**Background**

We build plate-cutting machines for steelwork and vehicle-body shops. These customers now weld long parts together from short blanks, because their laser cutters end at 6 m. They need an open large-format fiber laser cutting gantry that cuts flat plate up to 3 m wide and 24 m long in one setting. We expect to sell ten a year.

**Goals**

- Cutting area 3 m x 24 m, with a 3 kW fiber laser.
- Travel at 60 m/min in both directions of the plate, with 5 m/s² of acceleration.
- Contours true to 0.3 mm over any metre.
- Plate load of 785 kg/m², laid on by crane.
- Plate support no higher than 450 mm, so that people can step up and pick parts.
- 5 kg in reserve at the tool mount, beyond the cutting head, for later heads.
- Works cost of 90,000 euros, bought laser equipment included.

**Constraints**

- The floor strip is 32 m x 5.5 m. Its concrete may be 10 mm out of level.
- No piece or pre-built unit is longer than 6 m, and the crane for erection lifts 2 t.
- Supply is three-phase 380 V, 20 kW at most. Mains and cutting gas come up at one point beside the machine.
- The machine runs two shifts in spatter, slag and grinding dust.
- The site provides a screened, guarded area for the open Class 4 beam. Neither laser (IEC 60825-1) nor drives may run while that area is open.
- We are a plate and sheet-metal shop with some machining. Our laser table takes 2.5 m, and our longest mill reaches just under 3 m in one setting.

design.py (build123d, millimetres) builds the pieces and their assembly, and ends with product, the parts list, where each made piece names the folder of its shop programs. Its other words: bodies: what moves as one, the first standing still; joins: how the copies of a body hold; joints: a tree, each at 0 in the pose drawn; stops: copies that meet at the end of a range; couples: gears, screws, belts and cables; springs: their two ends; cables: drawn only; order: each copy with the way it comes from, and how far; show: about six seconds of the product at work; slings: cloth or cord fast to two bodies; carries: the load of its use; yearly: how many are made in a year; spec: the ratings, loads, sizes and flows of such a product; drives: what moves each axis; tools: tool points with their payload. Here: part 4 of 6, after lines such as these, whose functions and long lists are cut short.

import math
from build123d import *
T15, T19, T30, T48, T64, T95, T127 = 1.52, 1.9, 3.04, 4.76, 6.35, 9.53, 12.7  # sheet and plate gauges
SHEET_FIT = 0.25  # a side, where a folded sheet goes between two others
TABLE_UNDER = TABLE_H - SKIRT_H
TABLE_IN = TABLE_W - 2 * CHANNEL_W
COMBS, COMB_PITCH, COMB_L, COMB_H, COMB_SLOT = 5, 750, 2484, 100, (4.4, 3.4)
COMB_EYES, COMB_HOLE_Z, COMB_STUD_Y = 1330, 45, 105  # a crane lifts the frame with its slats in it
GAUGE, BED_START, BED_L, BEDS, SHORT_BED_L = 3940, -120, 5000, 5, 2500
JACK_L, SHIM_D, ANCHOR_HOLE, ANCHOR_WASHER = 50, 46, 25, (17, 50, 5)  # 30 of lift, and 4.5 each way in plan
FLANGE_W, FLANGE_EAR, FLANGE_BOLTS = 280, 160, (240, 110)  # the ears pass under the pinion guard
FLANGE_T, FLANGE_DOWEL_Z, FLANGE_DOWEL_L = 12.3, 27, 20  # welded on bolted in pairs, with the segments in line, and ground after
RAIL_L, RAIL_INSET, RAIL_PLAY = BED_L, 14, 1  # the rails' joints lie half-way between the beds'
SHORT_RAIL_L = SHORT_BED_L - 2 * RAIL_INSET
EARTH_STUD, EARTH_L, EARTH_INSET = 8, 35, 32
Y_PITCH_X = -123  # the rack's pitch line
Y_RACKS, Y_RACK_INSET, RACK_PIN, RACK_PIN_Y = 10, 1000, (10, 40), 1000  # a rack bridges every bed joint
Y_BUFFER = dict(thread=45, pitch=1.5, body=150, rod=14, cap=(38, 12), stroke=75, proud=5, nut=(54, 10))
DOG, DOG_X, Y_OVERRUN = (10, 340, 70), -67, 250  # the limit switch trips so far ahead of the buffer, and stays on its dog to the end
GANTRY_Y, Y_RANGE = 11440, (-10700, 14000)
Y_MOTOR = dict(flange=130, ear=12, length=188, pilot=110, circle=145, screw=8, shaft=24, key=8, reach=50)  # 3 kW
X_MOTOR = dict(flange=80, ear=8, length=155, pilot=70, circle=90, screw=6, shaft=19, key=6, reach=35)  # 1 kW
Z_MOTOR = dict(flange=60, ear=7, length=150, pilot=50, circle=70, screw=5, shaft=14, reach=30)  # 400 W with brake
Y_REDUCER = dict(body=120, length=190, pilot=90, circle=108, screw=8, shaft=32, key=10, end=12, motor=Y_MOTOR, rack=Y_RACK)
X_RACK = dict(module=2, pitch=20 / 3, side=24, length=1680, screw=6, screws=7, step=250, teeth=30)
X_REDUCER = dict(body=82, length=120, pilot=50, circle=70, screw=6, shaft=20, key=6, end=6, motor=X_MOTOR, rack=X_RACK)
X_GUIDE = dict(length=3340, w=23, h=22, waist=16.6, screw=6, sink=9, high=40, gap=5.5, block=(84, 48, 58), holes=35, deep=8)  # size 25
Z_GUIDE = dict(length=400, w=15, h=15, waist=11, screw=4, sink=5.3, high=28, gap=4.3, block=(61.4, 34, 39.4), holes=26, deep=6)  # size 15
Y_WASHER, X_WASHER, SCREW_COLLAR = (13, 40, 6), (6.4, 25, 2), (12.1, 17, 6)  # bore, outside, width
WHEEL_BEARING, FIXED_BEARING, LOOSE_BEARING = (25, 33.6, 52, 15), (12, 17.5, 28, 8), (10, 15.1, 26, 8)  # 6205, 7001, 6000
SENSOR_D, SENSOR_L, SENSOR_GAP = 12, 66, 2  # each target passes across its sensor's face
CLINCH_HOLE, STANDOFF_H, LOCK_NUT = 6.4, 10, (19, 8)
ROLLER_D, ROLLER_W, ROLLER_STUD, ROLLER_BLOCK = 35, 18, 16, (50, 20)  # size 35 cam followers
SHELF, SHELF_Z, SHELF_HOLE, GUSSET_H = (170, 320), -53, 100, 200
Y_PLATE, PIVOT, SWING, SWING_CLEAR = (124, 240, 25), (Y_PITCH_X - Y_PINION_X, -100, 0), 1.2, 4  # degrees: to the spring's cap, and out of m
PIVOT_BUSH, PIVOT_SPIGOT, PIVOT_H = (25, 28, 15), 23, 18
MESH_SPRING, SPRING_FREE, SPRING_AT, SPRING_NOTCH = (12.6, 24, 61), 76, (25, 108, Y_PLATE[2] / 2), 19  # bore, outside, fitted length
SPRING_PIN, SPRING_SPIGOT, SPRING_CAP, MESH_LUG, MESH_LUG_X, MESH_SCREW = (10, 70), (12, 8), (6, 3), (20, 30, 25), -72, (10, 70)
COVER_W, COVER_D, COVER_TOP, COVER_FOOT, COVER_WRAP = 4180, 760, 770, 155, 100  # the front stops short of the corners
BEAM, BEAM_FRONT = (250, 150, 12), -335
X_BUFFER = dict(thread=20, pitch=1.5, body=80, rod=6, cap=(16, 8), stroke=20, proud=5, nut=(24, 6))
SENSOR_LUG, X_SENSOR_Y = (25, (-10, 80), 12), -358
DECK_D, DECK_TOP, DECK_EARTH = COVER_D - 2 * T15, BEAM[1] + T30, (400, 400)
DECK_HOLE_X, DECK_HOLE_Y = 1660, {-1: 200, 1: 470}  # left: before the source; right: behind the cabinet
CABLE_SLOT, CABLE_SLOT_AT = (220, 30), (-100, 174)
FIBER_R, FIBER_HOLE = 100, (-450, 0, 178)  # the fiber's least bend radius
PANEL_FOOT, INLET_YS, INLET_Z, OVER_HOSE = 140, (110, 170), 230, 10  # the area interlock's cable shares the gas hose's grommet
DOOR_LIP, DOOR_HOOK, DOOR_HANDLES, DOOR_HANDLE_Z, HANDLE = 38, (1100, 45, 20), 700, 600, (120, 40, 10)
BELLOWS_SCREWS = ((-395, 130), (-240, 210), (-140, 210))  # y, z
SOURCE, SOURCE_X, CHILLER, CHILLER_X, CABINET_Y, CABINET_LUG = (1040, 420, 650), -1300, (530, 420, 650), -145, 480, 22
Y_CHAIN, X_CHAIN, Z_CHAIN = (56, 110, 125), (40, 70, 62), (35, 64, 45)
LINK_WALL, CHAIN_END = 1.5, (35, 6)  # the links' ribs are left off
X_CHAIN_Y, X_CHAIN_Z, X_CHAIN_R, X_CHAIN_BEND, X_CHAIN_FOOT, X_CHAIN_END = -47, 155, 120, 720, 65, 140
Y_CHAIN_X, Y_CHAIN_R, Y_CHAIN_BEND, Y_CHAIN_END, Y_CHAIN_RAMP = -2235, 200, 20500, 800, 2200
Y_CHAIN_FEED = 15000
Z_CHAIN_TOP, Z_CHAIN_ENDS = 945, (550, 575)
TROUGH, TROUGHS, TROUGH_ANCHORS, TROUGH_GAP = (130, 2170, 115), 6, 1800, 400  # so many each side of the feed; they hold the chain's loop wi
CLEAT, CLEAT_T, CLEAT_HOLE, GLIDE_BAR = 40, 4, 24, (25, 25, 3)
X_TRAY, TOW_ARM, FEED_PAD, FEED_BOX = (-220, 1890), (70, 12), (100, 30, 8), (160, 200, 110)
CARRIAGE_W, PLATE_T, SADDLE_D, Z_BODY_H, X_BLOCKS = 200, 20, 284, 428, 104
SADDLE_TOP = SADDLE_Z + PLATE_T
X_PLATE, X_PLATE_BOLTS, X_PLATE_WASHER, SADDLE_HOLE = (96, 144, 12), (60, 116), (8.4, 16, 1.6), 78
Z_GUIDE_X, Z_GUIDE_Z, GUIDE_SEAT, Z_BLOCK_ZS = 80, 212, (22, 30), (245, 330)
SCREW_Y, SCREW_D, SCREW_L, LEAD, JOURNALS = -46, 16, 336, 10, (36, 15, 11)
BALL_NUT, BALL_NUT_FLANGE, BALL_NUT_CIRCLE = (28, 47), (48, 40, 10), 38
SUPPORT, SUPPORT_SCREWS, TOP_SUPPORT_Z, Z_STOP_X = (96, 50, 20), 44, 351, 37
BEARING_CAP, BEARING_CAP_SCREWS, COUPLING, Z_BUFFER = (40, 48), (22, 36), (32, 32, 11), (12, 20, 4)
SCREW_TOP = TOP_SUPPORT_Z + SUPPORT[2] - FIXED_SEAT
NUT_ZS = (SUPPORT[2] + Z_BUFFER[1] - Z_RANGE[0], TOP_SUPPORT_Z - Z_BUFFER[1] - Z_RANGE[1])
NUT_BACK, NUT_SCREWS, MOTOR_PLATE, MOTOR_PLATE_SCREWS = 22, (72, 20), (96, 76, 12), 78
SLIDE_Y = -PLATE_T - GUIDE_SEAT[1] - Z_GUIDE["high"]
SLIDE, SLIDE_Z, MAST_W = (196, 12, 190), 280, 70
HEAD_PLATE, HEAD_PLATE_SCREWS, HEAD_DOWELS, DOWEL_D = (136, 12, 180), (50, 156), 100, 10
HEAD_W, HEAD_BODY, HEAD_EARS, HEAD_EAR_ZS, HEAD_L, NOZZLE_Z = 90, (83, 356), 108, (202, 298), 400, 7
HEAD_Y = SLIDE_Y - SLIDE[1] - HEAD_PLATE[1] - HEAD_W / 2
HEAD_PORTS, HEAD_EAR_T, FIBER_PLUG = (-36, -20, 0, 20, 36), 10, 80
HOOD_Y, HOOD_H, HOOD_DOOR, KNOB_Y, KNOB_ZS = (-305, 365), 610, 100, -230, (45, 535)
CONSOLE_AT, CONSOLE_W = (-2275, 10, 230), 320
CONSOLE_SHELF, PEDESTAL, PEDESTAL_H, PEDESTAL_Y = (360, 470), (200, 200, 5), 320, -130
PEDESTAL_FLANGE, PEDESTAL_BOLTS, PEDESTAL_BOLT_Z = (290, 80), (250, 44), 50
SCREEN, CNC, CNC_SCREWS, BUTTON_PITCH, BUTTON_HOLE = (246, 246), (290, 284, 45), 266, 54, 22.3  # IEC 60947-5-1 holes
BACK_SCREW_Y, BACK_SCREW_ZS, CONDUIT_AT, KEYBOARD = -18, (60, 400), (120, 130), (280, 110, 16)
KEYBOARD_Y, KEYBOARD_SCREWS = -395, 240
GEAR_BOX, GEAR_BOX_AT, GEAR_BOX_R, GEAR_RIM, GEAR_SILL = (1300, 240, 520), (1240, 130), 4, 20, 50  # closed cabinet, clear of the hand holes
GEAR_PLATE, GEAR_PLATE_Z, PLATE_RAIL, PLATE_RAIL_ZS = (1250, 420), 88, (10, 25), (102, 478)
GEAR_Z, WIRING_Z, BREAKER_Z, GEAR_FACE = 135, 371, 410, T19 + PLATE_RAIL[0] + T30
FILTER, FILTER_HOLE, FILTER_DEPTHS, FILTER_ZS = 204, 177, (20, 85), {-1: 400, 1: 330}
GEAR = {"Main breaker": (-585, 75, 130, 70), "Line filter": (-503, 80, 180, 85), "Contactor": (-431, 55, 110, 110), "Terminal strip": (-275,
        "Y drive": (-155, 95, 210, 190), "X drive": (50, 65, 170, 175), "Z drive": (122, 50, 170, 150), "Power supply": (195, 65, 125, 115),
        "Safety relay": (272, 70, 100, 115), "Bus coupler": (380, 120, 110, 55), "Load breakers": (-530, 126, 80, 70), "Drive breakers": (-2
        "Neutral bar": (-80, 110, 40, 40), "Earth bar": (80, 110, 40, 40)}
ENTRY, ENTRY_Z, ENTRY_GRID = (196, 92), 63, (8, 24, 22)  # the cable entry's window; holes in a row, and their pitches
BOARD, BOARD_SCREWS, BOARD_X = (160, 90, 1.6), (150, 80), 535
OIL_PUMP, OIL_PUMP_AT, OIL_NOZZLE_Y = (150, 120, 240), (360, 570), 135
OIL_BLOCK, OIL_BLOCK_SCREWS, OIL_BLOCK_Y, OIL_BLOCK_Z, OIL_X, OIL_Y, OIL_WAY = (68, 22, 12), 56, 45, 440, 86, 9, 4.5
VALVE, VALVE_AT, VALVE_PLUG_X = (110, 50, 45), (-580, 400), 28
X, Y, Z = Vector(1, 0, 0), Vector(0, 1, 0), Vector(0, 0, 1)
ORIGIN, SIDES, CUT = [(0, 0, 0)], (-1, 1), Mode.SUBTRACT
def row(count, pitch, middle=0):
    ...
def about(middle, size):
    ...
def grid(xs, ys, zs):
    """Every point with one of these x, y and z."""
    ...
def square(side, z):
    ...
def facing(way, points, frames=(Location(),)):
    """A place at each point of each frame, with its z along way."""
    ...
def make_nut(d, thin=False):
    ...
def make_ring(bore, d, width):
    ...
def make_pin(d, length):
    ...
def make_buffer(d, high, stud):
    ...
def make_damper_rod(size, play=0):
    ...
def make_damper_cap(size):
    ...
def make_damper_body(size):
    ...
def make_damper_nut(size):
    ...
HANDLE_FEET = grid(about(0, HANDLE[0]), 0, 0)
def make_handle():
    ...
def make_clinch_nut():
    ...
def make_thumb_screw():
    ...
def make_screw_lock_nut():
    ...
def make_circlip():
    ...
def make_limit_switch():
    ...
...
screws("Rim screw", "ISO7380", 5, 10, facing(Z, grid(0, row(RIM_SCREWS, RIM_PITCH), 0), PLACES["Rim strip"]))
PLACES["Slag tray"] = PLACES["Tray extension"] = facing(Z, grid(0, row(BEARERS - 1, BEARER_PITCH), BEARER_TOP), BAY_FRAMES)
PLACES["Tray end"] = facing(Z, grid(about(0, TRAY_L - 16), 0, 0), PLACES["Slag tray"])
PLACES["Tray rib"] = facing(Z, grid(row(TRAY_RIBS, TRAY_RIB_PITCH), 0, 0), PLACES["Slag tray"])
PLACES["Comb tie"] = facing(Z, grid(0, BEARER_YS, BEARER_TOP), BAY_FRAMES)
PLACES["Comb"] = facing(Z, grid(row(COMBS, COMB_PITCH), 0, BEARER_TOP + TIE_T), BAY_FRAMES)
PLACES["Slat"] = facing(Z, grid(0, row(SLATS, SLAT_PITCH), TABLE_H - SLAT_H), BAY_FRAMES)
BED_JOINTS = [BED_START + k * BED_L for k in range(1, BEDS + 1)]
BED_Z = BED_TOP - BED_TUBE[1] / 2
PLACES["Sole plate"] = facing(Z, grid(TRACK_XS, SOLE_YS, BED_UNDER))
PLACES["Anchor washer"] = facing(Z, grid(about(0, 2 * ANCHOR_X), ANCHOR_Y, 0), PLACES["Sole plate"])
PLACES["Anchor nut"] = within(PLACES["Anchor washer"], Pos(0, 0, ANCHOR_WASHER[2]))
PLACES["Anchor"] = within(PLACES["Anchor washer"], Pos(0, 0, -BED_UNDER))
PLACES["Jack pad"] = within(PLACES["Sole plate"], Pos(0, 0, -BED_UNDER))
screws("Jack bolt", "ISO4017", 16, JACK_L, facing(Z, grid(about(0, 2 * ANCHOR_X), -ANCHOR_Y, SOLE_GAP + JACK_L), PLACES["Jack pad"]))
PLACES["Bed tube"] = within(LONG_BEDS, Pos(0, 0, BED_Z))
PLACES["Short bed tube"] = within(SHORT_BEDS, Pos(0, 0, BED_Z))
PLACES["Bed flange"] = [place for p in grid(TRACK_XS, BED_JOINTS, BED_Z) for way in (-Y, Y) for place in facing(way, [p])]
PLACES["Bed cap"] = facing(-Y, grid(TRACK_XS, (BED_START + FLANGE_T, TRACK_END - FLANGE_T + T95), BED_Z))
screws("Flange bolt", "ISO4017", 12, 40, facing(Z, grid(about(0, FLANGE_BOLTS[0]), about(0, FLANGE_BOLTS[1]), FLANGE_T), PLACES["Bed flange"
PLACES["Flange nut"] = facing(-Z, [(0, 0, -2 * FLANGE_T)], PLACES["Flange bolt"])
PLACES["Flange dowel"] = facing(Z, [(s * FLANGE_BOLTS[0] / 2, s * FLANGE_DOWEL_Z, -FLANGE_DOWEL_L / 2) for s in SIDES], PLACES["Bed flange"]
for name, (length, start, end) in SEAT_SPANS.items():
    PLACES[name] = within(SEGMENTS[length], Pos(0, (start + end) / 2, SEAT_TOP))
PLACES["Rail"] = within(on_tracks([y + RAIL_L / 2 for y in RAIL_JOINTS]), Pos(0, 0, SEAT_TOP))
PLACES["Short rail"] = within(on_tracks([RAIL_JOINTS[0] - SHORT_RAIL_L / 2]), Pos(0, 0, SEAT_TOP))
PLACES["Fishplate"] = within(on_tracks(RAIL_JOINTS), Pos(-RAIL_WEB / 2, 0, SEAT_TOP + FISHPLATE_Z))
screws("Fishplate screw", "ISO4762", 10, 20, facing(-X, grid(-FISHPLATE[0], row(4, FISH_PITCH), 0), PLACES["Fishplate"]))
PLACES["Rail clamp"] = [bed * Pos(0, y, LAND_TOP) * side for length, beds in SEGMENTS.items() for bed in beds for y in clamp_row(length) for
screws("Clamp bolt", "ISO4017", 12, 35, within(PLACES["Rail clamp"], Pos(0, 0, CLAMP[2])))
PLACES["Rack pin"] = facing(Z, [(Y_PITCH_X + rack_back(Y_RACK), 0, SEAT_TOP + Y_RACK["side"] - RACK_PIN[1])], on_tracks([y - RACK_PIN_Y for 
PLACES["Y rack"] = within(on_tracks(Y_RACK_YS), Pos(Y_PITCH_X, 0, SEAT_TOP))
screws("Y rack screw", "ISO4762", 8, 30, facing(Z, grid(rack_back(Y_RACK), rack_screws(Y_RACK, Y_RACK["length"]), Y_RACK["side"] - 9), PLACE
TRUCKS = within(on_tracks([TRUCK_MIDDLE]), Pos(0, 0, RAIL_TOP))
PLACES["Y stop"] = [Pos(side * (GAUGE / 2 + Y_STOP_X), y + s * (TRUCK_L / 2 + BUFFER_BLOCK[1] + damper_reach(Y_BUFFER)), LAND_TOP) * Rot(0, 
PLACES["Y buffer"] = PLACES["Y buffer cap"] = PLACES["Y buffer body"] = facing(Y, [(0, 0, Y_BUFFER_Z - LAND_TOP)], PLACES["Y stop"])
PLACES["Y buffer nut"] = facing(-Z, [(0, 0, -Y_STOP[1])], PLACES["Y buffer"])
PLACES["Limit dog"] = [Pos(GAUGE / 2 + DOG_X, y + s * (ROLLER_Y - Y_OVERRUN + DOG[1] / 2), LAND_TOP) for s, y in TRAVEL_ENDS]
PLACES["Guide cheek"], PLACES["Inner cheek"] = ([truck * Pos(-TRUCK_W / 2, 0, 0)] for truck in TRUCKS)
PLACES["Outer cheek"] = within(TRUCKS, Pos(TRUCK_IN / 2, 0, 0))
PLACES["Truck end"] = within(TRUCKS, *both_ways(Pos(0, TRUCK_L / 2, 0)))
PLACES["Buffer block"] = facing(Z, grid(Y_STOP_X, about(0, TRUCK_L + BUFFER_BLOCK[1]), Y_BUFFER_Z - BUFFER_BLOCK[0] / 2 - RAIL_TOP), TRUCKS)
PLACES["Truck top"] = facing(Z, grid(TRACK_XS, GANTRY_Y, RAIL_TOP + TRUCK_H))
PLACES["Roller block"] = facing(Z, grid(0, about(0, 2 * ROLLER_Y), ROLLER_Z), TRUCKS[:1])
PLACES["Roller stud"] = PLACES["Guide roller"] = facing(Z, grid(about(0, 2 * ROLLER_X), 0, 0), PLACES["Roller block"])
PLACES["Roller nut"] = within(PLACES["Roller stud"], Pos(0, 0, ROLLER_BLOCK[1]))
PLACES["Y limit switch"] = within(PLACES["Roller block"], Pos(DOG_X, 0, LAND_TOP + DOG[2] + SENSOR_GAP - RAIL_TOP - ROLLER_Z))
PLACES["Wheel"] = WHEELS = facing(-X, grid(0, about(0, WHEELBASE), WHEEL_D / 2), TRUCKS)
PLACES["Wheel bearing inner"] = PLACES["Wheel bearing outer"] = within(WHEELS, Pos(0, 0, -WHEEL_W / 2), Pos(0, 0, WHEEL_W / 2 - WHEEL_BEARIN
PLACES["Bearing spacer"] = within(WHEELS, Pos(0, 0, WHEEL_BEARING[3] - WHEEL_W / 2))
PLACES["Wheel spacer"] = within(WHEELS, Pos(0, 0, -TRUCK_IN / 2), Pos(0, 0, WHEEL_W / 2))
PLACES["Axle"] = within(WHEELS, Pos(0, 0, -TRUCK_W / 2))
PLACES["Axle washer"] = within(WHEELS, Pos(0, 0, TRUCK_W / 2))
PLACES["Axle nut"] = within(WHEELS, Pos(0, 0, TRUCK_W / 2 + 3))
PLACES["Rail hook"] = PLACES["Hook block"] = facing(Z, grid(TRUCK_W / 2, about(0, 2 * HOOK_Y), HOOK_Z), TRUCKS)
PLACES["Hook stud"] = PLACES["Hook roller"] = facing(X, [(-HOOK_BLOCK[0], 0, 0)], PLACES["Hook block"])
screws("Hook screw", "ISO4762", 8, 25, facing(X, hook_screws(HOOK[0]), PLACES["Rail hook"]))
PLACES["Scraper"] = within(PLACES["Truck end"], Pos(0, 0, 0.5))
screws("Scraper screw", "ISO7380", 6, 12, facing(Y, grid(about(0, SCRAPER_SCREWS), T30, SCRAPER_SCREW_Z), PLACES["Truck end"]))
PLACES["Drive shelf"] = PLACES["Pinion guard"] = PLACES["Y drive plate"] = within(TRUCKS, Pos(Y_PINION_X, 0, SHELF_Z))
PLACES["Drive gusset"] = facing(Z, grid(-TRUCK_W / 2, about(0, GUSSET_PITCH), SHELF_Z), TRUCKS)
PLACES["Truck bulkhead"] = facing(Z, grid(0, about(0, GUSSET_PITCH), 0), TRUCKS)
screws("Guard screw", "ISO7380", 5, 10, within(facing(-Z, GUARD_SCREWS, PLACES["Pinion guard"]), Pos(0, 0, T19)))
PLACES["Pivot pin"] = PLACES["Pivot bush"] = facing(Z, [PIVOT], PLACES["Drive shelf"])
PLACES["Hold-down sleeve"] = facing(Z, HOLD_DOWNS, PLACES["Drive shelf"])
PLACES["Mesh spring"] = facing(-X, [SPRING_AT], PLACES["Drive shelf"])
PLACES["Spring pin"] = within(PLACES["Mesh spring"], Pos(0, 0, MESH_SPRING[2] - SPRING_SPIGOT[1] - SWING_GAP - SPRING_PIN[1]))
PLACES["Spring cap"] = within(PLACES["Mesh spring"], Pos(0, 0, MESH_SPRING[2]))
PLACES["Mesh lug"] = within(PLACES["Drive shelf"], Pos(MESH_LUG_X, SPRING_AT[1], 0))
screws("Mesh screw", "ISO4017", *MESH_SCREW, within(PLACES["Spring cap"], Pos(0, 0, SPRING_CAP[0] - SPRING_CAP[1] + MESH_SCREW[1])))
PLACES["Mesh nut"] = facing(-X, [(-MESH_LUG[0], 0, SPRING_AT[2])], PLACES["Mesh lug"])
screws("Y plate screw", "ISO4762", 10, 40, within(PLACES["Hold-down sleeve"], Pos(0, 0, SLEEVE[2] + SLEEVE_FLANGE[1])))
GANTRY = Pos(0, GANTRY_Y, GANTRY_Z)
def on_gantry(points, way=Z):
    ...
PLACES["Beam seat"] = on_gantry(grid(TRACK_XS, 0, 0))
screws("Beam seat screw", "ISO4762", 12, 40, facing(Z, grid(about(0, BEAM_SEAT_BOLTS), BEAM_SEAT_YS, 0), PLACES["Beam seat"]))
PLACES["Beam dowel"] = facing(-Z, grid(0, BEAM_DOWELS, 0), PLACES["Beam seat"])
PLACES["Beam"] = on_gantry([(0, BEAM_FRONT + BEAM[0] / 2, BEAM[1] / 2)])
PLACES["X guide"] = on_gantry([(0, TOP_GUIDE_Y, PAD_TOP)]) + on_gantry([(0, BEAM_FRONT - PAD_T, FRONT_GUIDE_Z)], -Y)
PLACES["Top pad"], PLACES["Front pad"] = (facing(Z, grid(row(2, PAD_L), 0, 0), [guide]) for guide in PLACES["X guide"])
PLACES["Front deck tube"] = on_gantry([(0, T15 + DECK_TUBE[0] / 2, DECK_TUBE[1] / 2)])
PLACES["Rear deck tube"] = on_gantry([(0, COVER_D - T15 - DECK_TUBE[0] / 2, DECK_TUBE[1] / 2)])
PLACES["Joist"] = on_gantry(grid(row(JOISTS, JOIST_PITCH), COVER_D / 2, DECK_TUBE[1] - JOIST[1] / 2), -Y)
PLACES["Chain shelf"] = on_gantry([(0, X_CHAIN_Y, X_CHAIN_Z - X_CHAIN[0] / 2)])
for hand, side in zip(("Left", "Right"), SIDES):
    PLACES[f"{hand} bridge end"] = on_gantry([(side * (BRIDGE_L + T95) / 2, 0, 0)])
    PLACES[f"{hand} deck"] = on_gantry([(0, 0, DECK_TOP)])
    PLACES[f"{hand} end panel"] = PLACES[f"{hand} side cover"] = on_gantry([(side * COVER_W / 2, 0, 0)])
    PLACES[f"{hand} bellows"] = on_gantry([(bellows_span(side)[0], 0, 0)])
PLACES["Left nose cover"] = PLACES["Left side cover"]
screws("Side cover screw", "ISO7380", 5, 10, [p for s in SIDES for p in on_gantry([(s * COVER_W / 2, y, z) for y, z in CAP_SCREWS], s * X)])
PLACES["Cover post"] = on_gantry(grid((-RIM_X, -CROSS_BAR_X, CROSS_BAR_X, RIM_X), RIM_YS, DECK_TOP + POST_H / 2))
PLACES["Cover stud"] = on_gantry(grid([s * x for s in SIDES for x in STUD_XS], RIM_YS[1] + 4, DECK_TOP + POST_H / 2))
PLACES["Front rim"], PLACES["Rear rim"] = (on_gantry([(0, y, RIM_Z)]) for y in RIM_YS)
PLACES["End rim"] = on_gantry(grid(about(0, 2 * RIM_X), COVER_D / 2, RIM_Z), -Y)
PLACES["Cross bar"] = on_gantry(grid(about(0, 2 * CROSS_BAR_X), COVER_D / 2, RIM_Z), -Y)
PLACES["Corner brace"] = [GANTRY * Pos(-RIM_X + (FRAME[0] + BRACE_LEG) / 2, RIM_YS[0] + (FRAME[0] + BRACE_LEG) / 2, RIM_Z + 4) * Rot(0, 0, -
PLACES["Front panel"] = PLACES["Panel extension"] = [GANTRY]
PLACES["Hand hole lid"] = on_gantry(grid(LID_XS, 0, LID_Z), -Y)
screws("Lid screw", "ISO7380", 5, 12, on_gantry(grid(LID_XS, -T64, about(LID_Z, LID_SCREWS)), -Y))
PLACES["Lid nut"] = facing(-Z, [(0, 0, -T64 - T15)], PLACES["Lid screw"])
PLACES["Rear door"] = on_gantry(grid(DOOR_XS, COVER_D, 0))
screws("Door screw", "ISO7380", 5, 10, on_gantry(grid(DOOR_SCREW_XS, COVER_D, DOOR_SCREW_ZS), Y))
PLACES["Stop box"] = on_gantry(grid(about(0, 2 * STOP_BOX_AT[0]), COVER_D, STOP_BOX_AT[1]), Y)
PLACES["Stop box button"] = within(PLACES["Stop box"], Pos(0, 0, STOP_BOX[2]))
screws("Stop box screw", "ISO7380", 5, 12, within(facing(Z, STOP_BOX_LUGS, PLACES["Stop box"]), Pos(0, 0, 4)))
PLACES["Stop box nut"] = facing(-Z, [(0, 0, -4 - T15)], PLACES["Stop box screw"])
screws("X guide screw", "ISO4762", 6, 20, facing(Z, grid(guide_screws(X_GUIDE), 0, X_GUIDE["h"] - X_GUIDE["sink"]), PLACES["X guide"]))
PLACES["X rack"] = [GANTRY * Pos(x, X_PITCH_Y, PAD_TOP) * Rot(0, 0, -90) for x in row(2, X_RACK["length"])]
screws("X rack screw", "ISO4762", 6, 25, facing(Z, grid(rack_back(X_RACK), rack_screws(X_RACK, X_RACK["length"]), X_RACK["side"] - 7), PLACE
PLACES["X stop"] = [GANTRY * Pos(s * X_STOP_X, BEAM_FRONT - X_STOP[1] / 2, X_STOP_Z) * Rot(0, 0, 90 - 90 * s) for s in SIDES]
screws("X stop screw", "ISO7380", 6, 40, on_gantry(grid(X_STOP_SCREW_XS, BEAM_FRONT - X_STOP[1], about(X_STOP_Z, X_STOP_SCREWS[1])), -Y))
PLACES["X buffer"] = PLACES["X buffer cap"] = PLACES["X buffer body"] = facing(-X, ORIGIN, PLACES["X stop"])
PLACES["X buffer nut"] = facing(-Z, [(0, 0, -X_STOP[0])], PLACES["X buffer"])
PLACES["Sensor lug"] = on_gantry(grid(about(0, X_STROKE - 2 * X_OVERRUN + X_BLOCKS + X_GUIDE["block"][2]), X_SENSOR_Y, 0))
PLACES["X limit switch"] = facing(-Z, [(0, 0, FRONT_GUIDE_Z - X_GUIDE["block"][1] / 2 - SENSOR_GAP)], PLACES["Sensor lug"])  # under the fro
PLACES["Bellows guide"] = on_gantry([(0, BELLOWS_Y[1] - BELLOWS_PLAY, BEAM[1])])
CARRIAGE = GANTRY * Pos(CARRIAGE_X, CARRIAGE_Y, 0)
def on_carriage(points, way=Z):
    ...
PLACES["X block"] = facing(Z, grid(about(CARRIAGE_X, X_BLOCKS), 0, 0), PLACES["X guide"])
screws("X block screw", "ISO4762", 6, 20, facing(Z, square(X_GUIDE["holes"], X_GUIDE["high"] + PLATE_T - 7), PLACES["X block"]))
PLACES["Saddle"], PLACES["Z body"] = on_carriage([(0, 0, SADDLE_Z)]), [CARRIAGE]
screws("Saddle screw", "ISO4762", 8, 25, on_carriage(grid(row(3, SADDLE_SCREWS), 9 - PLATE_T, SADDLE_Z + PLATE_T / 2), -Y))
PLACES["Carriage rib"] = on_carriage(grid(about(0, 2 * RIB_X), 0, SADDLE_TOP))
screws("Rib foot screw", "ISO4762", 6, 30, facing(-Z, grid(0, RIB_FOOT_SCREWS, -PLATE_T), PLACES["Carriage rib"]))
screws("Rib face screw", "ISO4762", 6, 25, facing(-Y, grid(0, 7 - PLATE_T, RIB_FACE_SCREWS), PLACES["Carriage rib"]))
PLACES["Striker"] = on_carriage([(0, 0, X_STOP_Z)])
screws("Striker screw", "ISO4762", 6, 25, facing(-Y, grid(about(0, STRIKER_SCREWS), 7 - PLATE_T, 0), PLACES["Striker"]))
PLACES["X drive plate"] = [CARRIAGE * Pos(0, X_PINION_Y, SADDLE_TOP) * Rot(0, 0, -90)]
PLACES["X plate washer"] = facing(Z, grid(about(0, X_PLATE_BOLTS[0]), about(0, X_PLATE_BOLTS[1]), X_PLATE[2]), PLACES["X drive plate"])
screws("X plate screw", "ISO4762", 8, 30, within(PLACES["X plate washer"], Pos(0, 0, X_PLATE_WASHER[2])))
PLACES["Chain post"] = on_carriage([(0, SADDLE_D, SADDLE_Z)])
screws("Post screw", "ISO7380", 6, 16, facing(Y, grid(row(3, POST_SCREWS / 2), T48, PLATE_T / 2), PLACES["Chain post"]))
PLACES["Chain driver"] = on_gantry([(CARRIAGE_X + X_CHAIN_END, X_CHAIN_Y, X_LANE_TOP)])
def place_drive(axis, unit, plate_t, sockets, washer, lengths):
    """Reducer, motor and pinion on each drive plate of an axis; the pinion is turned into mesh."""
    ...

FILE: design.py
place_drive("Y", Y_REDUCER, Y_PLATE[2], Rot(0, 0, 0), Y_WASHER[2], (30, 25))
place_drive("X", X_REDUCER, X_PLATE[2], Rot(0, 0, 90), X_WASHER[2], (16, 20))

# Z axis
UPRIGHT = Location(Plane((0, 0, 0), Z, -Y))
PLACES["Guide seat"] = PLACES["Z guide"] = [CARRIAGE * Pos(s * Z_GUIDE_X, -PLATE_T - GUIDE_SEAT[1], Z_GUIDE_Z) * UPRIGHT for s in SIDES]
screws("Z guide screw", "ISO4762", 4, 50, facing(Z, grid(guide_screws(Z_GUIDE), 0, Z_GUIDE["h"] - Z_GUIDE["sink"]), PLACES["Z guide"]))
PLACES["Z block"] = facing(Z, grid([z - Z_GUIDE_Z for z in Z_BLOCK_ZS], 0, 0), PLACES["Z guide"])


def on_screw(*zs):
    return on_carriage(grid(0, SCREW_Y, zs))


PLACES["Lower support"], PLACES["Upper support"], PLACES["Ball screw"] = on_screw(0), on_screw(TOP_SUPPORT_Z), on_screw(SCREW_TOP)
screws("Support screw", "ISO4762", 6, 55, on_carriage(grid(about(0, SUPPORT_SCREWS), 7 - PLATE_T - SUPPORT[1], SUPPORT_ZS), -Y))
PLACES["Loose bearing inner"] = PLACES["Loose bearing outer"] = on_screw(SCREW_TOP - SCREW_L - LOOSE_BEARING[3])
PLACES["Circlip"] = on_screw(SCREW_TOP - SCREW_L - LOOSE_BEARING[3] - 1.05)
PLACES["Fixed bearing inner"] = PLACES["Fixed bearing outer"] = on_screw(SCREW_TOP, SCREW_TOP + FIXED_BEARING[3])
PLACES["Bearing cap"] = PLACES["Screw collar"] = on_screw(SCREW_TOP + 2 * FIXED_BEARING[3])
screws("Bearing cap screw", "ISO4762", 4, 12, facing(Z, bearing_cap_screws(T30), PLACES["Bearing cap"]))
PLACES["Screw lock nut"] = on_screw(SCREW_TOP + 2 * FIXED_BEARING[3] + SCREW_COLLAR[2])
PLACES["Z buffer"] = on_carriage([(Z_STOP_X, SCREW_Y, SUPPORT[2])]) + on_carriage([(Z_STOP_X, SCREW_Y, TOP_SUPPORT_Z)], -Z)
PLACES["Z limit switch"] = on_carriage([(0, SCREW_Y + NUT_BACK + SENSOR_GAP, Z_SENSOR_Z)], Y)  # behind the nut housing
PLACES["Sensor nut"] = (within(PLACES["Roller block"], Pos(DOG_X, 0, ROLLER_BLOCK[1])) + facing(-Z, [(0, 0, -SENSOR_LUG[2])], PLACES["Sensor lug"])
                        + on_carriage([(0, 0, Z_SENSOR_Z)], Y))
PLACES["Coupling"] = on_screw(Z_BODY_H - 2 - COUPLING[1])
screws("Coupling screw", "ISO4762", 3, 12, facing(-Y, coupling_screws(-4), PLACES["Coupling"]))
PLACES["Z motor plate"] = on_screw(Z_BODY_H)
screws("Motor plate screw", "ISO4762", 6, 25, on_carriage(grid(about(0, MOTOR_PLATE_SCREWS), -PLATE_T / 2, Z_BODY_H + MOTOR_PLATE[2])))
PLACES["Z motor"] = PLACES["Z rotor"] = on_screw(Z_BODY_H + MOTOR_PLATE[2])
screws("Z motor screw", "ISO4762", 5, 16, facing(Z, bolt_circle(Z_MOTOR, Z_MOTOR["ear"]), PLACES["Z motor"]))
PLACES["Ball nut"] = PLACES["Nut housing"] = on_screw(NUT_ZS[0])
screws("Ball nut screw", "ISO4762", 5, 20, facing(-Z, ball_nut_screws(-BALL_NUT_FLANGE[2]), PLACES["Ball nut"]))
PLACES["Z slide"] = on_carriage([(0, SLIDE_Y, SLIDE_Z)])
screws("Z block screw", "ISO4762", 4, 12, facing(-Y, [(x, 5 - SLIDE[1], z) for x, z in Z_BLOCK_SCREWS], PLACES["Z slide"]))
screws("Nut housing screw", "ISO4762", 6, 16, facing(-Y, grid(about(0, NUT_SCREWS[0]), 7 - SLIDE[1], NUT_SCREW_ZS), PLACES["Z slide"]))
PLACES["Head plate"] = within(PLACES["Z slide"], Pos(0, -SLIDE[1], 0))
PLACES["Head dowel"] = facing(-Y, grid(0, 10, about(0, HEAD_DOWELS)), PLACES["Head plate"])
screws("Head plate screw", "ISO4762", 6, 16, facing(-Y, head_plate_screws(7 - HEAD_PLATE[1]), PLACES["Head plate"]))
PLACES["Cutting head"] = PLACES["Nozzle"] = on_carriage([(0, HEAD_Y, NOZZLE_Z)])
screws("Head screw", "ISO4762", 6, 20, facing(-Y, grid(about(0, HEAD_EARS), HEAD_W / 2 - HEAD_EAR_T, HEAD_EAR_ZS), PLACES["Cutting head"]))
PLACES["Fiber plug"] = within(PLACES["Cutting head"], Pos(0, 0, HEAD_L))
PLACES["Oil distributor"] = [CARRIAGE * Pos(0, OIL_BLOCK_Y, SADDLE_TOP) * TURN] + on_carriage([(0, SLIDE_Y - SLIDE[1], OIL_BLOCK_Z)], -Y)
screws("Distributor screw", "ISO7380", 5, 20, within(facing(Z, OIL_BLOCK_HOLES, PLACES["Oil distributor"]), Pos(0, 0, OIL_BLOCK[2])))

# Hood and bellows
PLACES["Hood side"] = on_carriage(grid(about(0, CARRIAGE_W + T15), 0, 0))
PLACES["Hood top"], PLACES["Hood door"] = on_carriage([(0, 0, HOOD_H)]), on_carriage([(0, HOOD_Y[0], 0)])
PLACES["Hood floor"] = PLACES["Spatter shield"] = [CARRIAGE]
screws("Shield screw", "ISO7380", 5, 10, within(on_carriage(SHIELD_HOLES, -Z), Pos(0, 0, T15)))
screws("Hood screw", "ISO7380", 5, 10, [p for s in SIDES for p in on_carriage([(s * (CARRIAGE_W / 2 + T15), *HOOD_SCREWS[-1])], s * X)])
PLACES["Hood knob"] = [p for s in SIDES for p in on_carriage(grid(s * (CARRIAGE_W / 2 + T15), KNOB_Y, KNOB_ZS), s * X)]
PLACES["Hood nut"] = facing(-Z, [(0, 0, -2 * T15 - SHEET_FIT)], PLACES["Hood knob"])
FRAME_FACES = [(bellows_span(side)[k], way) for side, k, way in ((-1, 0, 1), (1, 1, -1), (-1, 1, -1), (1, 0, 1))]  # at the bridge's ends, then on the hood
PLACES["Bellows frame"] = on_gantry([(x - way * T15 / 2, 0, 0) for x, way in FRAME_FACES])
screws("End frame screw", "ISO7380", 5, 10, [p for x, way in FRAME_FACES[:2] for p in on_gantry([(x, y, z) for y, z in BELLOWS_SCREWS], way * X)])
screws("Hood frame screw", "ISO7380", 5, 12, [p for x, way in FRAME_FACES[2:] for p in on_gantry([(x, y, z) for y, z in BELLOWS_SCREWS], way * X)])


# Cable chains
def heading(point, along, up):
    return Location(Plane(point, along, up))


Y_CHAIN_Z = T19 + Y_CHAIN[0] / 2
TOW_Z = Y_CHAIN_Z + 2 * Y_CHAIN_R + Y_CHAIN[0] / 2 + CHAIN_END[1]
FEED_Y = Y_CHAIN_FEED - 60 - TROUGH_GAP / 2
PLACES["Chain trough"] = facing(Z, grid(Y_CHAIN_X, [FEED_Y + s * ((TROUGH_GAP + TROUGH[1]) / 2 + k * (TROUGH[1] + 5)) for s in (1, -1) for k in range(TROUGHS)], 0))
PLACES["Trough cleat"] = within(facing(Z, grid(-TROUGH[0] / 2, about(0, TROUGH_ANCHORS), 0), PLACES["Chain trough"]), TURN)
PLACES["Glide bar"] = within(PLACES["Chain trough"][TROUGHS:], *both_ways(Pos(TROUGH[0] / 2 - T19, 0, T19 + Y_CHAIN[0]) * Rot(0, 180, 0)))
PLACES["Feed box"] = [Pos(Y_CHAIN_X - 250, FEED_Y, 0)]
PLACES["Small anchor"] = within(PLACES["Trough cleat"], Pos(CLEAT_HOLE, 0, CLEAT_T)) + facing(Z, grid(0, about(0, FEED_BOX[1] + 40), CLEAT_T), PLACES["Feed box"])
PLACES["Feed pad"] = [Pos(Y_CHAIN_X, Y_CHAIN_FEED - CHAIN_END[0] / 2, T19)]
PLACES["Tow arm"] = [Pos(Y_CHAIN_X, GANTRY_Y + Y_CHAIN_END - CHAIN_END[0] / 2, TOW_Z)]
PLACES["Y chain"] = [heading((Y_CHAIN_X, Y_CHAIN_FEED, Y_CHAIN_Z), Y, X)]
PLACES["Y chain foot"], PLACES["Y chain end"] = [heading((Y_CHAIN_X, Y_CHAIN_FEED, T19 + FEED_PAD[2]), Y, Z)], [heading((Y_CHAIN_X, GANTRY_Y + Y_CHAIN_END, TOW_Z), Y, -Z)]
PLACES["X chain"] = [GANTRY * heading((X_CHAIN_FOOT, X_CHAIN_Y, X_CHAIN_Z), X, -Y)]
PLACES["X chain foot"], PLACES["X chain end"] = [PLACES["Chain shelf"][0] * Pos(X_CHAIN_FOOT, 0, 0)], [PLACES["Chain driver"][0] * heading((0, 0, 0), X, -Z)]
PLACES["Z chain"] = [CARRIAGE * heading((0, Z_CHAIN_YS[0], Z_CHAIN_ENDS[0]), Z, X)]
PLACES["Z chain foot"], PLACES["Z chain end"] = ([CARRIAGE * heading((0, y, z), Z, up)] for y, z, up in zip((SADDLE_D + T48, SLIDE_Y - SLIDE[1]), Z_CHAIN_ENDS, (Y, -Y)))
for axis, size in zip("XYZ", (X_CHAIN, Y_CHAIN, Z_CHAIN)):
    screws(f"{axis} chain screw", "ISO7380", 5, 8, facing(Z, chain_screws(size, 2.5), PLACES[f"{axis} chain foot"] + PLACES[f"{axis} chain end"]))

# Control panel
CONSOLE = GANTRY * Pos(*CONSOLE_AT)
PLACES["Pedestal flange"] = on_gantry([(T15 - COVER_W / 2, PEDESTAL_Y, PEDESTAL_BOLT_Z)])
screws("Pedestal screw", "ISO4762", 10, 20, on_gantry(pedestal_bolts(T15 - COVER_W / 2 - T95), -X))
PLACES["Pedestal"] = on_gantry([(T15 - (COVER_W + PEDESTAL[0]) / 2 - T95, PEDESTAL_Y, CONSOLE_AT[2] - T30)])
PLACES["Console shelf"] = PLACES["Console front"] = PLACES["Console back"] = [CONSOLE]
PLACES["Console side"] = facing(Z, grid(about(0, CONSOLE_W - T15), 0, 0), [CONSOLE])
screws("Console screw", "ISO7380", 5, 8, [p for s in SIDES for p in facing(s * X, grid(s * CONSOLE_W / 2, BACK_SCREW_Y, BACK_SCREW_ZS), [CONSOLE])])
PLACES["Console nut"] = facing(-Z, [(0, 0, -2 * T15 - SHEET_FIT)], PLACES["Console screw"])
PLACES["CNC"] = PLACES["Screen"] = [CONSOLE * console_face(1) * Pos(0, 0, -T15)]
screws("CNC screw", "ISO7380", 4, 8, facing(Z, square(CNC_SCREWS, T15), PLACES["CNC"]))
BUTTONS = facing(Z, grid(row(5, BUTTON_PITCH), 0, 0), [CONSOLE * console_face(2)])
KEYS = {"Stop": BUTTONS[:1], "Red": BUTTONS[1:3], "Green": BUTTONS[3:]}
for key, places in KEYS.items():
    PLACES[f"{key} barrel"], PLACES[f"{key} button"], PLACES[f"{key} contacts"] = places, places, within(places, Pos(0, 0, -T15))
PLACES["Keyboard"] = [CONSOLE * Pos(0, KEYBOARD_Y, 0)]
screws("Keyboard screw", "ISO7380", 4, 8, within(facing(-Z, KEYBOARD_INSERTS, PLACES["Keyboard"]), Pos(0, 0, T30)))
PLACES["Grommet"] = on_gantry(grid(-COVER_W / 2, INLET_YS, INLET_Z), -X) + facing(Y, [(CONDUIT_AT[0], 0, CONDUIT_AT[1])], [CONSOLE]) + on_gantry([FIBER_HOLE], -Y)
PLACES["Slot grommet"] = on_gantry([(CABLE_SLOT_AT[0], 0, CABLE_SLOT_AT[1])], -Y)
PLACES["Deck grommet"] = on_gantry([(s * DECK_HOLE_X, DECK_HOLE_Y[s], DECK_TOP) for s in SIDES])

# Source, chiller and switchgear
PLACES["Laser source"], PLACES["Chiller"] = (on_gantry([(x, CABINET_Y, DECK_TOP)]) for x in (SOURCE_X, CHILLER_X))
screws("Cabinet screw", "ISO4762", 8, 20, facing(Z, cabinet_lugs(SOURCE, z=5), PLACES["Laser source"]) + facing(Z, cabinet_lugs(CHILLER, z=5), PLACES["Chiller"]))
PLACES["Cabinet nut"] = facing(-Z, [(0, 0, -5 - T30)], PLACES["Cabinet screw"])
PLACES["Gas valve"] = on_gantry([(*VALVE_AT, DECK_TOP)])
PLACES["Oil pump"] = on_gantry([(*OIL_PUMP_AT, DECK_TOP)])
PLACES["Oil nozzle"] = within(TRUCKS, Pos(Y_PITCH_X, OIL_NOZZLE_Y, SHELF_Z)) + facing(Z, [RACK_OILER], PLACES["Saddle"])
screws("Lug screw", "ISO7380", 5, 10, within(facing(Z, VALVE_LUGS, PLACES["Gas valve"]) + facing(Z, PUMP_LUGS, PLACES["Oil pump"]), Pos(0, 0, 4)))
GEAR_FRAME = on_gantry([(*GEAR_BOX_AT, DECK_TOP)])
PLACES["Cabinet shell"] = PLACES["Cabinet frame"] = PLACES["Cabinet gasket"] = PLACES["Switchgear cover"] = PLACES["Mounting plate"] = GEAR_FRAME
PLACES["Cabinet entry end"], PLACES["Cabinet fan end"] = (within(GEAR_FRAME, Pos(x, 0, 0)) for x in about(0, GEAR_BOX[0] - T19))
PLACES["Outlet filter"], PLACES["Filter fan"] = (facing(s * X, [(s * GEAR_BOX[0] / 2, GEAR_BOX[1] / 2, FILTER_ZS[s])], GEAR_FRAME) for s in SIDES)
PLACES["Cable entry"] = within(GEAR_FRAME, heading((-GEAR_BOX[0] / 2, GEAR_BOX[1] / 2, ENTRY_Z), Y, -X))
PLACES["Plate rail"] = facing(Z, grid(0, T19, PLATE_RAIL_ZS), GEAR_FRAME)

screws("Cabinet foot screw", "ISO7380", 5, 8, within(facing(Z, GEAR_FOOT_SCREWS, GEAR_FRAME), Pos(0, 0, T19)))
screws("Mounting screw", "ISO7380", 6, 12, facing(Y, grid(PLATE_SCREW_XS, GEAR_FACE, PLATE_RAIL_ZS), GEAR_FRAME))
screws("Cover screw", "ISO7380", 5, 10, facing(Y, gear_door_screws(GEAR_DOOR_Y + T15), GEAR_FRAME))
PLACES["Handle"] = facing(Y, grid(about(0, DOOR_HANDLES), 0, DOOR_HANDLE_Z), PLACES["Rear door"]) + facing(Y, grid(about(0, DOOR_HANDLES), GEAR_DOOR_Y + T15, BREAKER_Z), GEAR_FRAME)
screws("Handle screw", "ISO7380", 5, 10, within(facing(-Z, HANDLE_FEET, PLACES["Handle"]), Pos(0, 0, T15)))
PLACES["Deck nut"] = within(facing(-Z, DECK_NUTS, PLACES["Right deck"]), Pos(0, 0, T30))
PLACES["Shelf nut"] = within(facing(-Z, SHELF_NUTS, PLACES["Chain shelf"]), Pos(0, 0, T30))
for name, xs in GEAR_XS.items():
    PLACES[name] = facing(Z, grid(xs, GEAR_FACE, GEAR_ZS[name]), PLACES["Mounting plate"])
screws("Switchgear screw", "ISO7380", 4, 8, [p for name in GEAR for p in facing(Y, gear_lugs(name, y=3), PLACES[name])])
PLACES["Interface board"] = [PLACES["Mounting plate"][0] * heading((BOARD_X, GEAR_FACE + STANDOFF_H, GEAR_Z + BOARD[1] / 2), -X, Y)]
PLACES["Standoff"] = facing(Z, board_screws(-STANDOFF_H), PLACES["Interface board"])
screws("Board screw", "ISO4762", 3, 6, facing(Z, board_screws(BOARD[2]), PLACES["Interface board"]))

# Earth studs, each on a spot left bare of paint and scale: gantry, left and right rail bed, each bay's side channel, each bay's comb frame
EARTH_POINTS = ((on_gantry([(*DECK_EARTH, BEAM[1])], -Z), T30),
                (facing(Y, grid(about(0, GAUGE - FLANGE_BOLTS[0]), BED_JOINTS[2] + FLANGE_T, BED_Z)), 2 * FLANGE_T),
                (facing(Z, [(-TABLE_IN / 2 - EARTH_INSET, 0, TABLE_UNDER + T48)], BAY_FRAMES), T48),
                (facing(X, [(T64 / 2, COMB_STUD_Y, COMB_HOLE_Z)], PLACES["Comb"][::COMBS]), T64))
screws("Earth stud", "ISO4017", EARTH_STUD, EARTH_L, [stud for studs, _ in EARTH_POINTS for stud in studs])
PLACES["Earth nut"] = [nut for studs, grip in EARTH_POINTS for nut in facing(-Z, [(0, 0, -grip)], studs)]

if __name__ == "__main__":
    assembly = Compound(children=[
        *placed("Levelling foot", make_levelling_foot()),  # Levelling foot
        *placed("Leg", make_leg()),  # Leg
        *placed("Bearer", make_bearer()),  # Bearer
        *placed("Side channel", make_side_channel()),  # Side channel
        *placed("End skirt", make_end_skirt()),  # End skirt
        *placed("Bay plate", make_bay_plate()),  # Bay plate
        *placed("Seam bolt"),  # Seam bolt
        *placed("Seam nut", make_nut(12)),  # Seam nut
        *placed("Rim strip", make_rim_strip()),  # Rim strip
        *placed("Rim screw"),  # Rim screw
        *placed("Slag tray", make_slag_tray()),  # Slag tray
        *placed("Tray extension", make_tray_extension()),  # Tray extension
        *placed("Tray end", make_tray_end()),  # Tray end
        *placed("Tray rib", make_tray_rib()),  # Tray rib
        *placed("Comb tie", make_comb_tie()),  # Comb tie
        *placed("Comb", make_comb()),  # Comb
        *placed("Slat", make_slat()),  # Slat
        *placed("Sole plate", make_sole_plate()),  # Sole plate
        *placed("Jack pad", make_jack_pad()),  # Jack pad
        *placed("Anchor washer", make_ring(*ANCHOR_WASHER)),  # Anchor washer
        *placed("Anchor nut", make_nut(16)),  # Anchor nut
        *placed("Anchor", make_anchor()),  # Anchor
        *placed("Jack bolt"),  # Jack bolt
        *placed("Bed tube", make_bed_tube()),  # Bed tube
        *placed("Short bed tube", make_short_bed_tube()),  # Short bed tube
        *placed("Bed flange", make_bed_flange()),  # Bed flange
        *placed("Bed cap", make_bed_cap()),  # Bed cap
        *placed("Flange bolt"),  # Flange bolt
        *placed("Flange nut", make_nut(12)),  # Flange nut
        *placed("Flange dowel", make_pin(DOWEL_D, FLANGE_DOWEL_L)),  # Flange dowel
        *placed("Rail seat", make_rail_seat()),  # Rail seat
        *placed("Joint seat", make_joint_seat()),  # Joint seat
        *placed("Short rail seat", make_short_rail_seat()),  # Short rail seat
        *placed("Rail", make_rail(RAIL_L)),  # Rail
        *placed("Short rail", make_rail(SHORT_RAIL_L)),  # Short rail
        *placed("Fishplate", make_fishplate()),  # Fishplate
        *placed("Fishplate screw"),  # Fishplate screw
        *placed("Rail clamp", make_rail_clamp()),  # Rail clamp
        *placed("Clamp bolt"),  # Clamp bolt
        *placed("Y rack", make_y_rack()),  # Y rack
        *placed("Y rack screw"),  # Y rack screw
        *placed("Rack pin", make_pin(*RACK_PIN)),  # Rack pin
        *placed("Y stop", make_y_stop()),  # Y stop
        *placed("Y buffer", make_damper_rod(Y_BUFFER)),  # Y buffer
        *placed("Y buffer cap", make_damper_cap(Y_BUFFER)),  # Y buffer cap
        *placed("Y buffer body", make_damper_body(Y_BUFFER)),  # Y buffer body
        *placed("Y buffer nut", make_damper_nut(Y_BUFFER)),  # Y buffer nut
        *placed("Limit dog", make_limit_dog()),  # Limit dog
        *placed("Guide cheek", make_guide_cheek()),  # Guide cheek
        *placed("Inner cheek", make_inner_cheek()),  # Inner cheek
        *placed("Outer cheek", make_outer_cheek()),  # Outer cheek
        *placed("Truck end", make_truck_end()),  # Truck end
        *placed("Truck bulkhead", make_truck_bulkhead()),  # Truck bulkhead
        *placed("Buffer block", make_buffer_block()),  # Buffer block
        *placed("Truck top", make_truck_top()),  # Truck top
        *placed("Roller block", make_roller_block()),  # Roller block
        *placed("Roller stud", make_roller_stud()),  # Roller stud
        *placed("Guide roller", make_guide_roller()),  # Guide roller
        *placed("Roller nut", make_nut(16, thin=True)),  # Roller nut
        *placed("Y limit switch", make_limit_switch()),  # Y limit switch
        *placed("Wheel", make_wheel()),  # Wheel
        *placed("Wheel bearing inner", make_ring(WHEEL_BEARING[0], WHEEL_BEARING[1], WHEEL_BEARING[3])),  # Wheel bearing inner
        *placed("Wheel bearing outer", make_ring(WHEEL_BEARING[1] + 0.1, WHEEL_BEARING[2], WHEEL_BEARING[3])),  # Wheel bearing outer
        *placed("Bearing spacer", make_bearing_spacer()),  # Bearing spacer
        *placed("Wheel spacer", make_wheel_spacer()),  # Wheel spacer
        *placed("Axle", make_axle()),  # Axle
        *placed("Axle washer", make_ring(21, 37, 3)),  # Axle washer
        *placed("Axle nut", make_nut(20)),  # Axle nut
        *placed("Rail hook", make_rail_hook()),  # Rail hook
        *placed("Hook block", make_hook_block()),  # Hook block
        *placed("Hook stud", make_hook_stud()),  # Hook stud
        *placed("Hook roller", make_guide_roller()),  # Hook roller
        *placed("Hook screw"),  # Hook screw
        *placed("Scraper", make_scraper()),  # Scraper
        *placed("Scraper screw"),  # Scraper screw
        *placed("Drive shelf", make_drive_shelf()),  # Drive shelf
        *placed("Pinion guard", make_pinion_guard()),  # Pinion guard
        *placed("Guard screw"),  # Guard screw
        *placed("Y drive plate", make_y_drive_plate()),  # Y drive plate
        *placed("Pivot pin", make_pivot_pin()),  # Pivot pin
        *placed("Pivot bush", make_ring(*PIVOT_BUSH)),  # Pivot bush
        *placed("Hold-down sleeve", make_hold_down_sleeve()),  # Hold-down sleeve
        *placed("Mesh spring", make_ring(*MESH_SPRING)),  # Mesh spring
        *placed("Spring pin", make_pin(*SPRING_PIN)),  # Spring pin
        *placed("Spring cap", make_spring_cap()),  # Spring cap
        *placed("Drive gusset", make_drive_gusset()),  # Drive gusset
        *placed("Mesh lug", make_mesh_lug()),  # Mesh lug
        *placed("Mesh screw"),  # Mesh screw
        *placed("Mesh nut", make_nut(MESH_SCREW[0])),  # Mesh nut
        *placed("Y plate screw"),  # Y plate screw
        *placed("Beam seat", make_beam_seat()),  # Beam seat
        *placed("Beam seat screw"),  # Beam seat screw
        *placed("Beam dowel", make_pin(DOWEL_D, 40)),  # Beam dowel
        *placed("Beam", make_beam()),  # Beam
        *placed("Top pad", make_top_pad()),  # Top pad
        *placed("Front pad", make_front_pad()),  # Front pad
        *placed("Front deck tube", make_front_deck_tube()),  # Front deck tube
        *placed("Rear deck tube", make_rear_deck_tube()),  # Rear deck tube
        *placed("Joist", make_joist()),  # Joist
        *placed("Chain shelf", make_chain_shelf()),  # Chain shelf
        *placed("Left bridge end", make_left_bridge_end()),  # Left bridge end
        *placed("Left deck", make_left_deck()),  # Left deck
        *placed("Left end panel", make_left_end_panel()),  # Left end panel
        *placed("Left side cover", make_left_side_cover()),  # Left side cover
        *placed("Left nose cover", make_left_nose_cover()),  # Left nose cover
        *placed("Left bellows", make_bellows(-1)),  # Left bellows
        *placed("Right bridge end", make_right_bridge_end()),  # Right bridge end
        *placed("Right deck", make_right_deck()),  # Right deck
        *placed("Right end panel", make_right_end_panel()),  # Right end panel
        *placed("Right side cover", make_right_side_cover()),  # Right side cover
        *placed("Right bellows", make_bellows(1)),  # Right bellows
        *placed("Side cover screw"),  # Side cover screw
        *placed("Cover post", make_cover_post()),  # Cover post
        *placed("Cover stud", make_cover_stud()),  # Cover stud
        *placed("Front rim", make_front_rim()),  # Front rim
        *placed("Rear rim", make_rear_rim()),  # Rear rim
        *placed("End rim", make_end_rim()),  # End rim
        *placed("Cross bar", make_cross_bar()),  # Cross bar
        *placed("Corner brace", make_corner_brace()),  # Corner brace
        *placed("Front panel", make_front_panel()),  # Front panel
        *placed("Panel extension", make_panel_extension()),  # Panel extension
        *placed("Hand hole lid", make_hand_hole_lid()),  # Hand hole lid
        *placed("Lid screw"),  # Lid screw
        *placed("Lid nut", make_clinch_nut()),  # Lid nut
        *placed("Rear door", make_rear_door()),  # Rear door
        *placed("Door screw"),  # Door screw
        *placed("Handle", make_handle()),  # Handle
        *placed("Handle screw"),  # Handle screw
        *placed("Stop box", make_stop_box()),  # Stop box
        *placed("Stop box button", make_stop_mushroom()),  # Stop box button
        *placed("Stop box screw"),  # Stop box screw
        *placed("Stop box nut", make_nut(5)),  # Stop box nut
        *placed("X guide", make_guide(X_GUIDE)),  # X guide
        *placed("X guide screw"),  # X guide screw
        *placed("X rack", make_rack(X_RACK)),  # X rack
        *placed("X rack screw"),  # X rack screw
        *placed("X stop", make_x_stop()),  # X stop
        *placed("X stop screw"),  # X stop screw
        *placed("X buffer", make_damper_rod(X_BUFFER)),  # X buffer
        *placed("X buffer cap", make_damper_cap(X_BUFFER)),  # X buffer cap
        *placed("X buffer body", make_damper_body(X_BUFFER)),  # X buffer body
        *placed("X buffer nut", make_damper_nut(X_BUFFER)),  # X buffer nut
        *placed("Sensor lug", make_sensor_lug()),  # Sensor lug
        *placed("X limit switch", make_limit_switch()),  # X limit switch
        *placed("Bellows guide", make_bellows_guide()),  # Bellows guide
        *placed("X block", make_guide_block(X_GUIDE)),  # X block
        *placed("X block screw"),  # X block screw
        *placed("Saddle", make_saddle()),  # Saddle
        *placed("Z body", make_z_body()),  # Z body
        *placed("Saddle screw"),  # Saddle screw
        *placed("Carriage rib", make_carriage_rib()),  # Carriage rib
        *placed("Rib foot screw"),  # Rib foot screw
        *placed("Rib face screw"),  # Rib face screw
        *placed("Striker", make_striker()),  # Striker
        *placed("Striker screw"),  # Striker screw
        *placed("X drive plate", make_x_drive_plate()),  # X drive plate
        *placed("X plate washer", make_ring(*X_PLATE_WASHER)),  # X plate washer
        *placed("X plate screw"),  # X plate screw
        *placed("Chain post", make_chain_post()),  # Chain post
        *placed("Post screw"),  # Post screw
        *placed("Chain driver", make_chain_driver()),  # Chain driver
        *placed("Y reducer", make_reducer(Y_REDUCER)),  # Y reducer
        *placed("Y reducer input", make_reducer_input(Y_REDUCER)),  # Y reducer input
        *placed("Y motor", make_motor(Y_MOTOR)),  # Y motor
        *placed("Y rotor", make_keyed_rotor(Y_MOTOR)),  # Y rotor
        *placed("Y reducer output", make_reducer_output(Y_REDUCER)),  # Y reducer output
        *placed("Y pinion", make_pinion(Y_REDUCER)),  # Y pinion
        *placed("Y pinion washer", make_ring(*Y_WASHER)),  # Y pinion washer
        *placed("Y pinion screw"),  # Y pinion screw
        *placed("Y reducer screw"),  # Y reducer screw
        *placed("Y motor screw"),  # Y motor screw
        *placed("X reducer", make_reducer(X_REDUCER)),  # X reducer
        *placed("X reducer input", make_reducer_input(X_REDUCER)),  # X reducer input
        *placed("X motor", make_motor(X_MOTOR)),  # X motor
        *placed("X rotor", make_keyed_rotor(X_MOTOR)),  # X rotor
        *placed("X reducer output", make_reducer_output(X_REDUCER)),  # X reducer output
        *placed("X pinion", make_pinion(X_REDUCER)),  # X pinion
        *placed("X pinion washer", make_ring(*X_WASHER)),  # X pinion washer
        *placed("X pinion screw"),  # X pinion screw
        *placed("X reducer screw"),  # X reducer screw
        *placed("X motor screw"),  # X motor screw
        *placed("Guide seat", make_guide_seat()),  # Guide seat
        *placed("Z guide", make_guide(Z_GUIDE)),  # Z guide
        *placed("Z guide screw"),  # Z guide screw
        *placed("Z block", make_guide_block(Z_GUIDE)),  # Z block
        *placed("Lower support", make_lower_support()),  # Lower support
        *placed("Upper support", make_upper_support()),  # Upper support
        *placed("Ball screw", make_ball_screw()),  # Ball screw
        *placed("Support screw"),  # Support screw
        *placed("Loose bearing inner", make_ring(LOOSE_BEARING[0], LOOSE_BEARING[1], LOOSE_BEARING[3])),  # Loose bearing inner
        *placed("Loose bearing outer", make_ring(LOOSE_BEARING[1] + 0.1, LOOSE_BEARING[2], LOOSE_BEARING[3])),  # Loose bearing outer
        *placed("Circlip", make_circlip()),  # Circlip
        *placed("Fixed bearing inner", make_ring(FIXED_BEARING[0], FIXED_BEARING[1], FIXED_BEARING[3])),  # Fixed bearing inner
        *placed("Fixed bearing outer", make_ring(FIXED_BEARING[1] + 0.1, FIXED_BEARING[2], FIXED_BEARING[3])),  # Fixed bearing outer
        *placed("Bearing cap", make_bearing_cap()),  # Bearing cap
        *placed("Screw collar", make_ring(*SCREW_COLLAR)),  # Screw collar
        *placed("Bearing cap screw"),  # Bearing cap screw
        *placed("Screw lock nut", make_screw_lock_nut()),  # Screw lock nut
        *placed("Z buffer", make_buffer(*Z_BUFFER)),  # Z buffer
        *placed("Z limit switch", make_limit_switch()),  # Z limit switch
        *placed("Sensor nut", make_nut(SENSOR_D, thin=True)),  # Sensor nut
        *placed("Coupling", make_coupling()),  # Coupling
        *placed("Coupling screw"),  # Coupling screw
        *placed("Z motor plate", make_z_motor_plate()),  # Z motor plate
        *placed("Motor plate screw"),  # Motor plate screw
        *placed("Z motor", make_motor(Z_MOTOR)),  # Z motor
        *placed("Z rotor", make_rotor(Z_MOTOR)),  # Z rotor
        *placed("Z motor screw"),  # Z motor screw
        *placed("Ball nut", make_ball_nut()),  # Ball nut
        *placed("Nut housing", make_nut_housing()),  # Nut housing
        *placed("Ball nut screw"),  # Ball nut screw
        *placed("Z slide", make_z_slide()),  # Z slide
        *placed("Z block screw"),  # Z block screw
        *placed("Nut housing screw"),  # Nut housing screw
        *placed("Head plate", make_head_plate()),  # Head plate
        *placed("Head dowel", make_pin(DOWEL_D, 20)),  # Head dowel
        *placed("Head plate screw"),  # Head plate screw
        *placed("Cutting head", make_cutting_head()),  # Cutting head
        *placed("Nozzle", make_nozzle()),  # Nozzle
        *placed("Head screw"),  # Head screw
        *placed("Fiber plug", make_fiber_plug()),  # Fiber plug
        *placed("Hood side", make_hood_side()),  # Hood side
        *placed("Hood top", make_hood_top()),  # Hood top
        *placed("Hood floor", make_hood_floor()),  # Hood floor
        *placed("Spatter shield", make_spatter_shield()),  # Spatter shield
        *placed("Shield screw"),  # Shield screw
        *placed("Hood door", make_hood_door()),  # Hood door
        *placed("Hood screw"),  # Hood screw
        *placed("Hood knob", make_thumb_screw()),  # Hood knob
        *placed("Hood nut", make_clinch_nut()),  # Hood nut
        *placed("Bellows frame", make_bellows_frame()),  # Bellows frame
        *placed("End frame screw"),  # End frame screw
        *placed("Hood frame screw"),  # Hood frame screw
        *placed("Chain trough", make_chain_trough()),  # Chain trough
        *placed("Trough cleat", make_trough_cleat()),  # Trough cleat
        *placed("Glide bar", make_glide_bar()),  # Glide bar
        *placed("Feed box", make_feed_box()),  # Feed box
        *placed("Small anchor", make_small_anchor()),  # Small anchor
        *placed("Feed pad", make_feed_pad()),  # Feed pad
        *placed("Tow arm", make_tow_arm()),  # Tow arm
        *placed("Y chain", make_y_chain()),  # Y chain
        *placed("Y chain foot", make_chain_end(Y_CHAIN, -FEED_PAD[2])),  # Y chain foot
        *placed("Y chain end", make_chain_end(Y_CHAIN, CHAIN_END[1])),  # Y chain end
        *placed("X chain", make_x_chain()),  # X chain
        *placed("X chain foot", make_chain_end(X_CHAIN, 0)),  # X chain foot
        *placed("X chain end", make_chain_end(X_CHAIN, CHAIN_END[1])),  # X chain end
        *placed("Z chain", make_z_chain()),  # Z chain
        *placed("Z chain foot", make_chain_end(Z_CHAIN, 0)),  # Z chain foot
        *placed("Z chain end", make_chain_end(Z_CHAIN, CHAIN_END[1])),  # Z chain end
        *placed("X chain screw"),  # X chain screw
        *placed("Y chain screw"),  # Y chain screw
        *placed("Z chain screw"),  # Z chain screw
        *placed("Pedestal flange", make_pedestal_flange()),  # Pedestal flange
        *placed("Pedestal screw"),  # Pedestal screw
        *placed("Pedestal", make_pedestal()),  # Pedestal
        *placed("Console shelf", make_console_shelf()),  # Console shelf
        *placed("Console front", make_console_front()),  # Console front
        *placed("Console back", make_console_back()),  # Console back
        *placed("Console side", make_console_side()),  # Console side
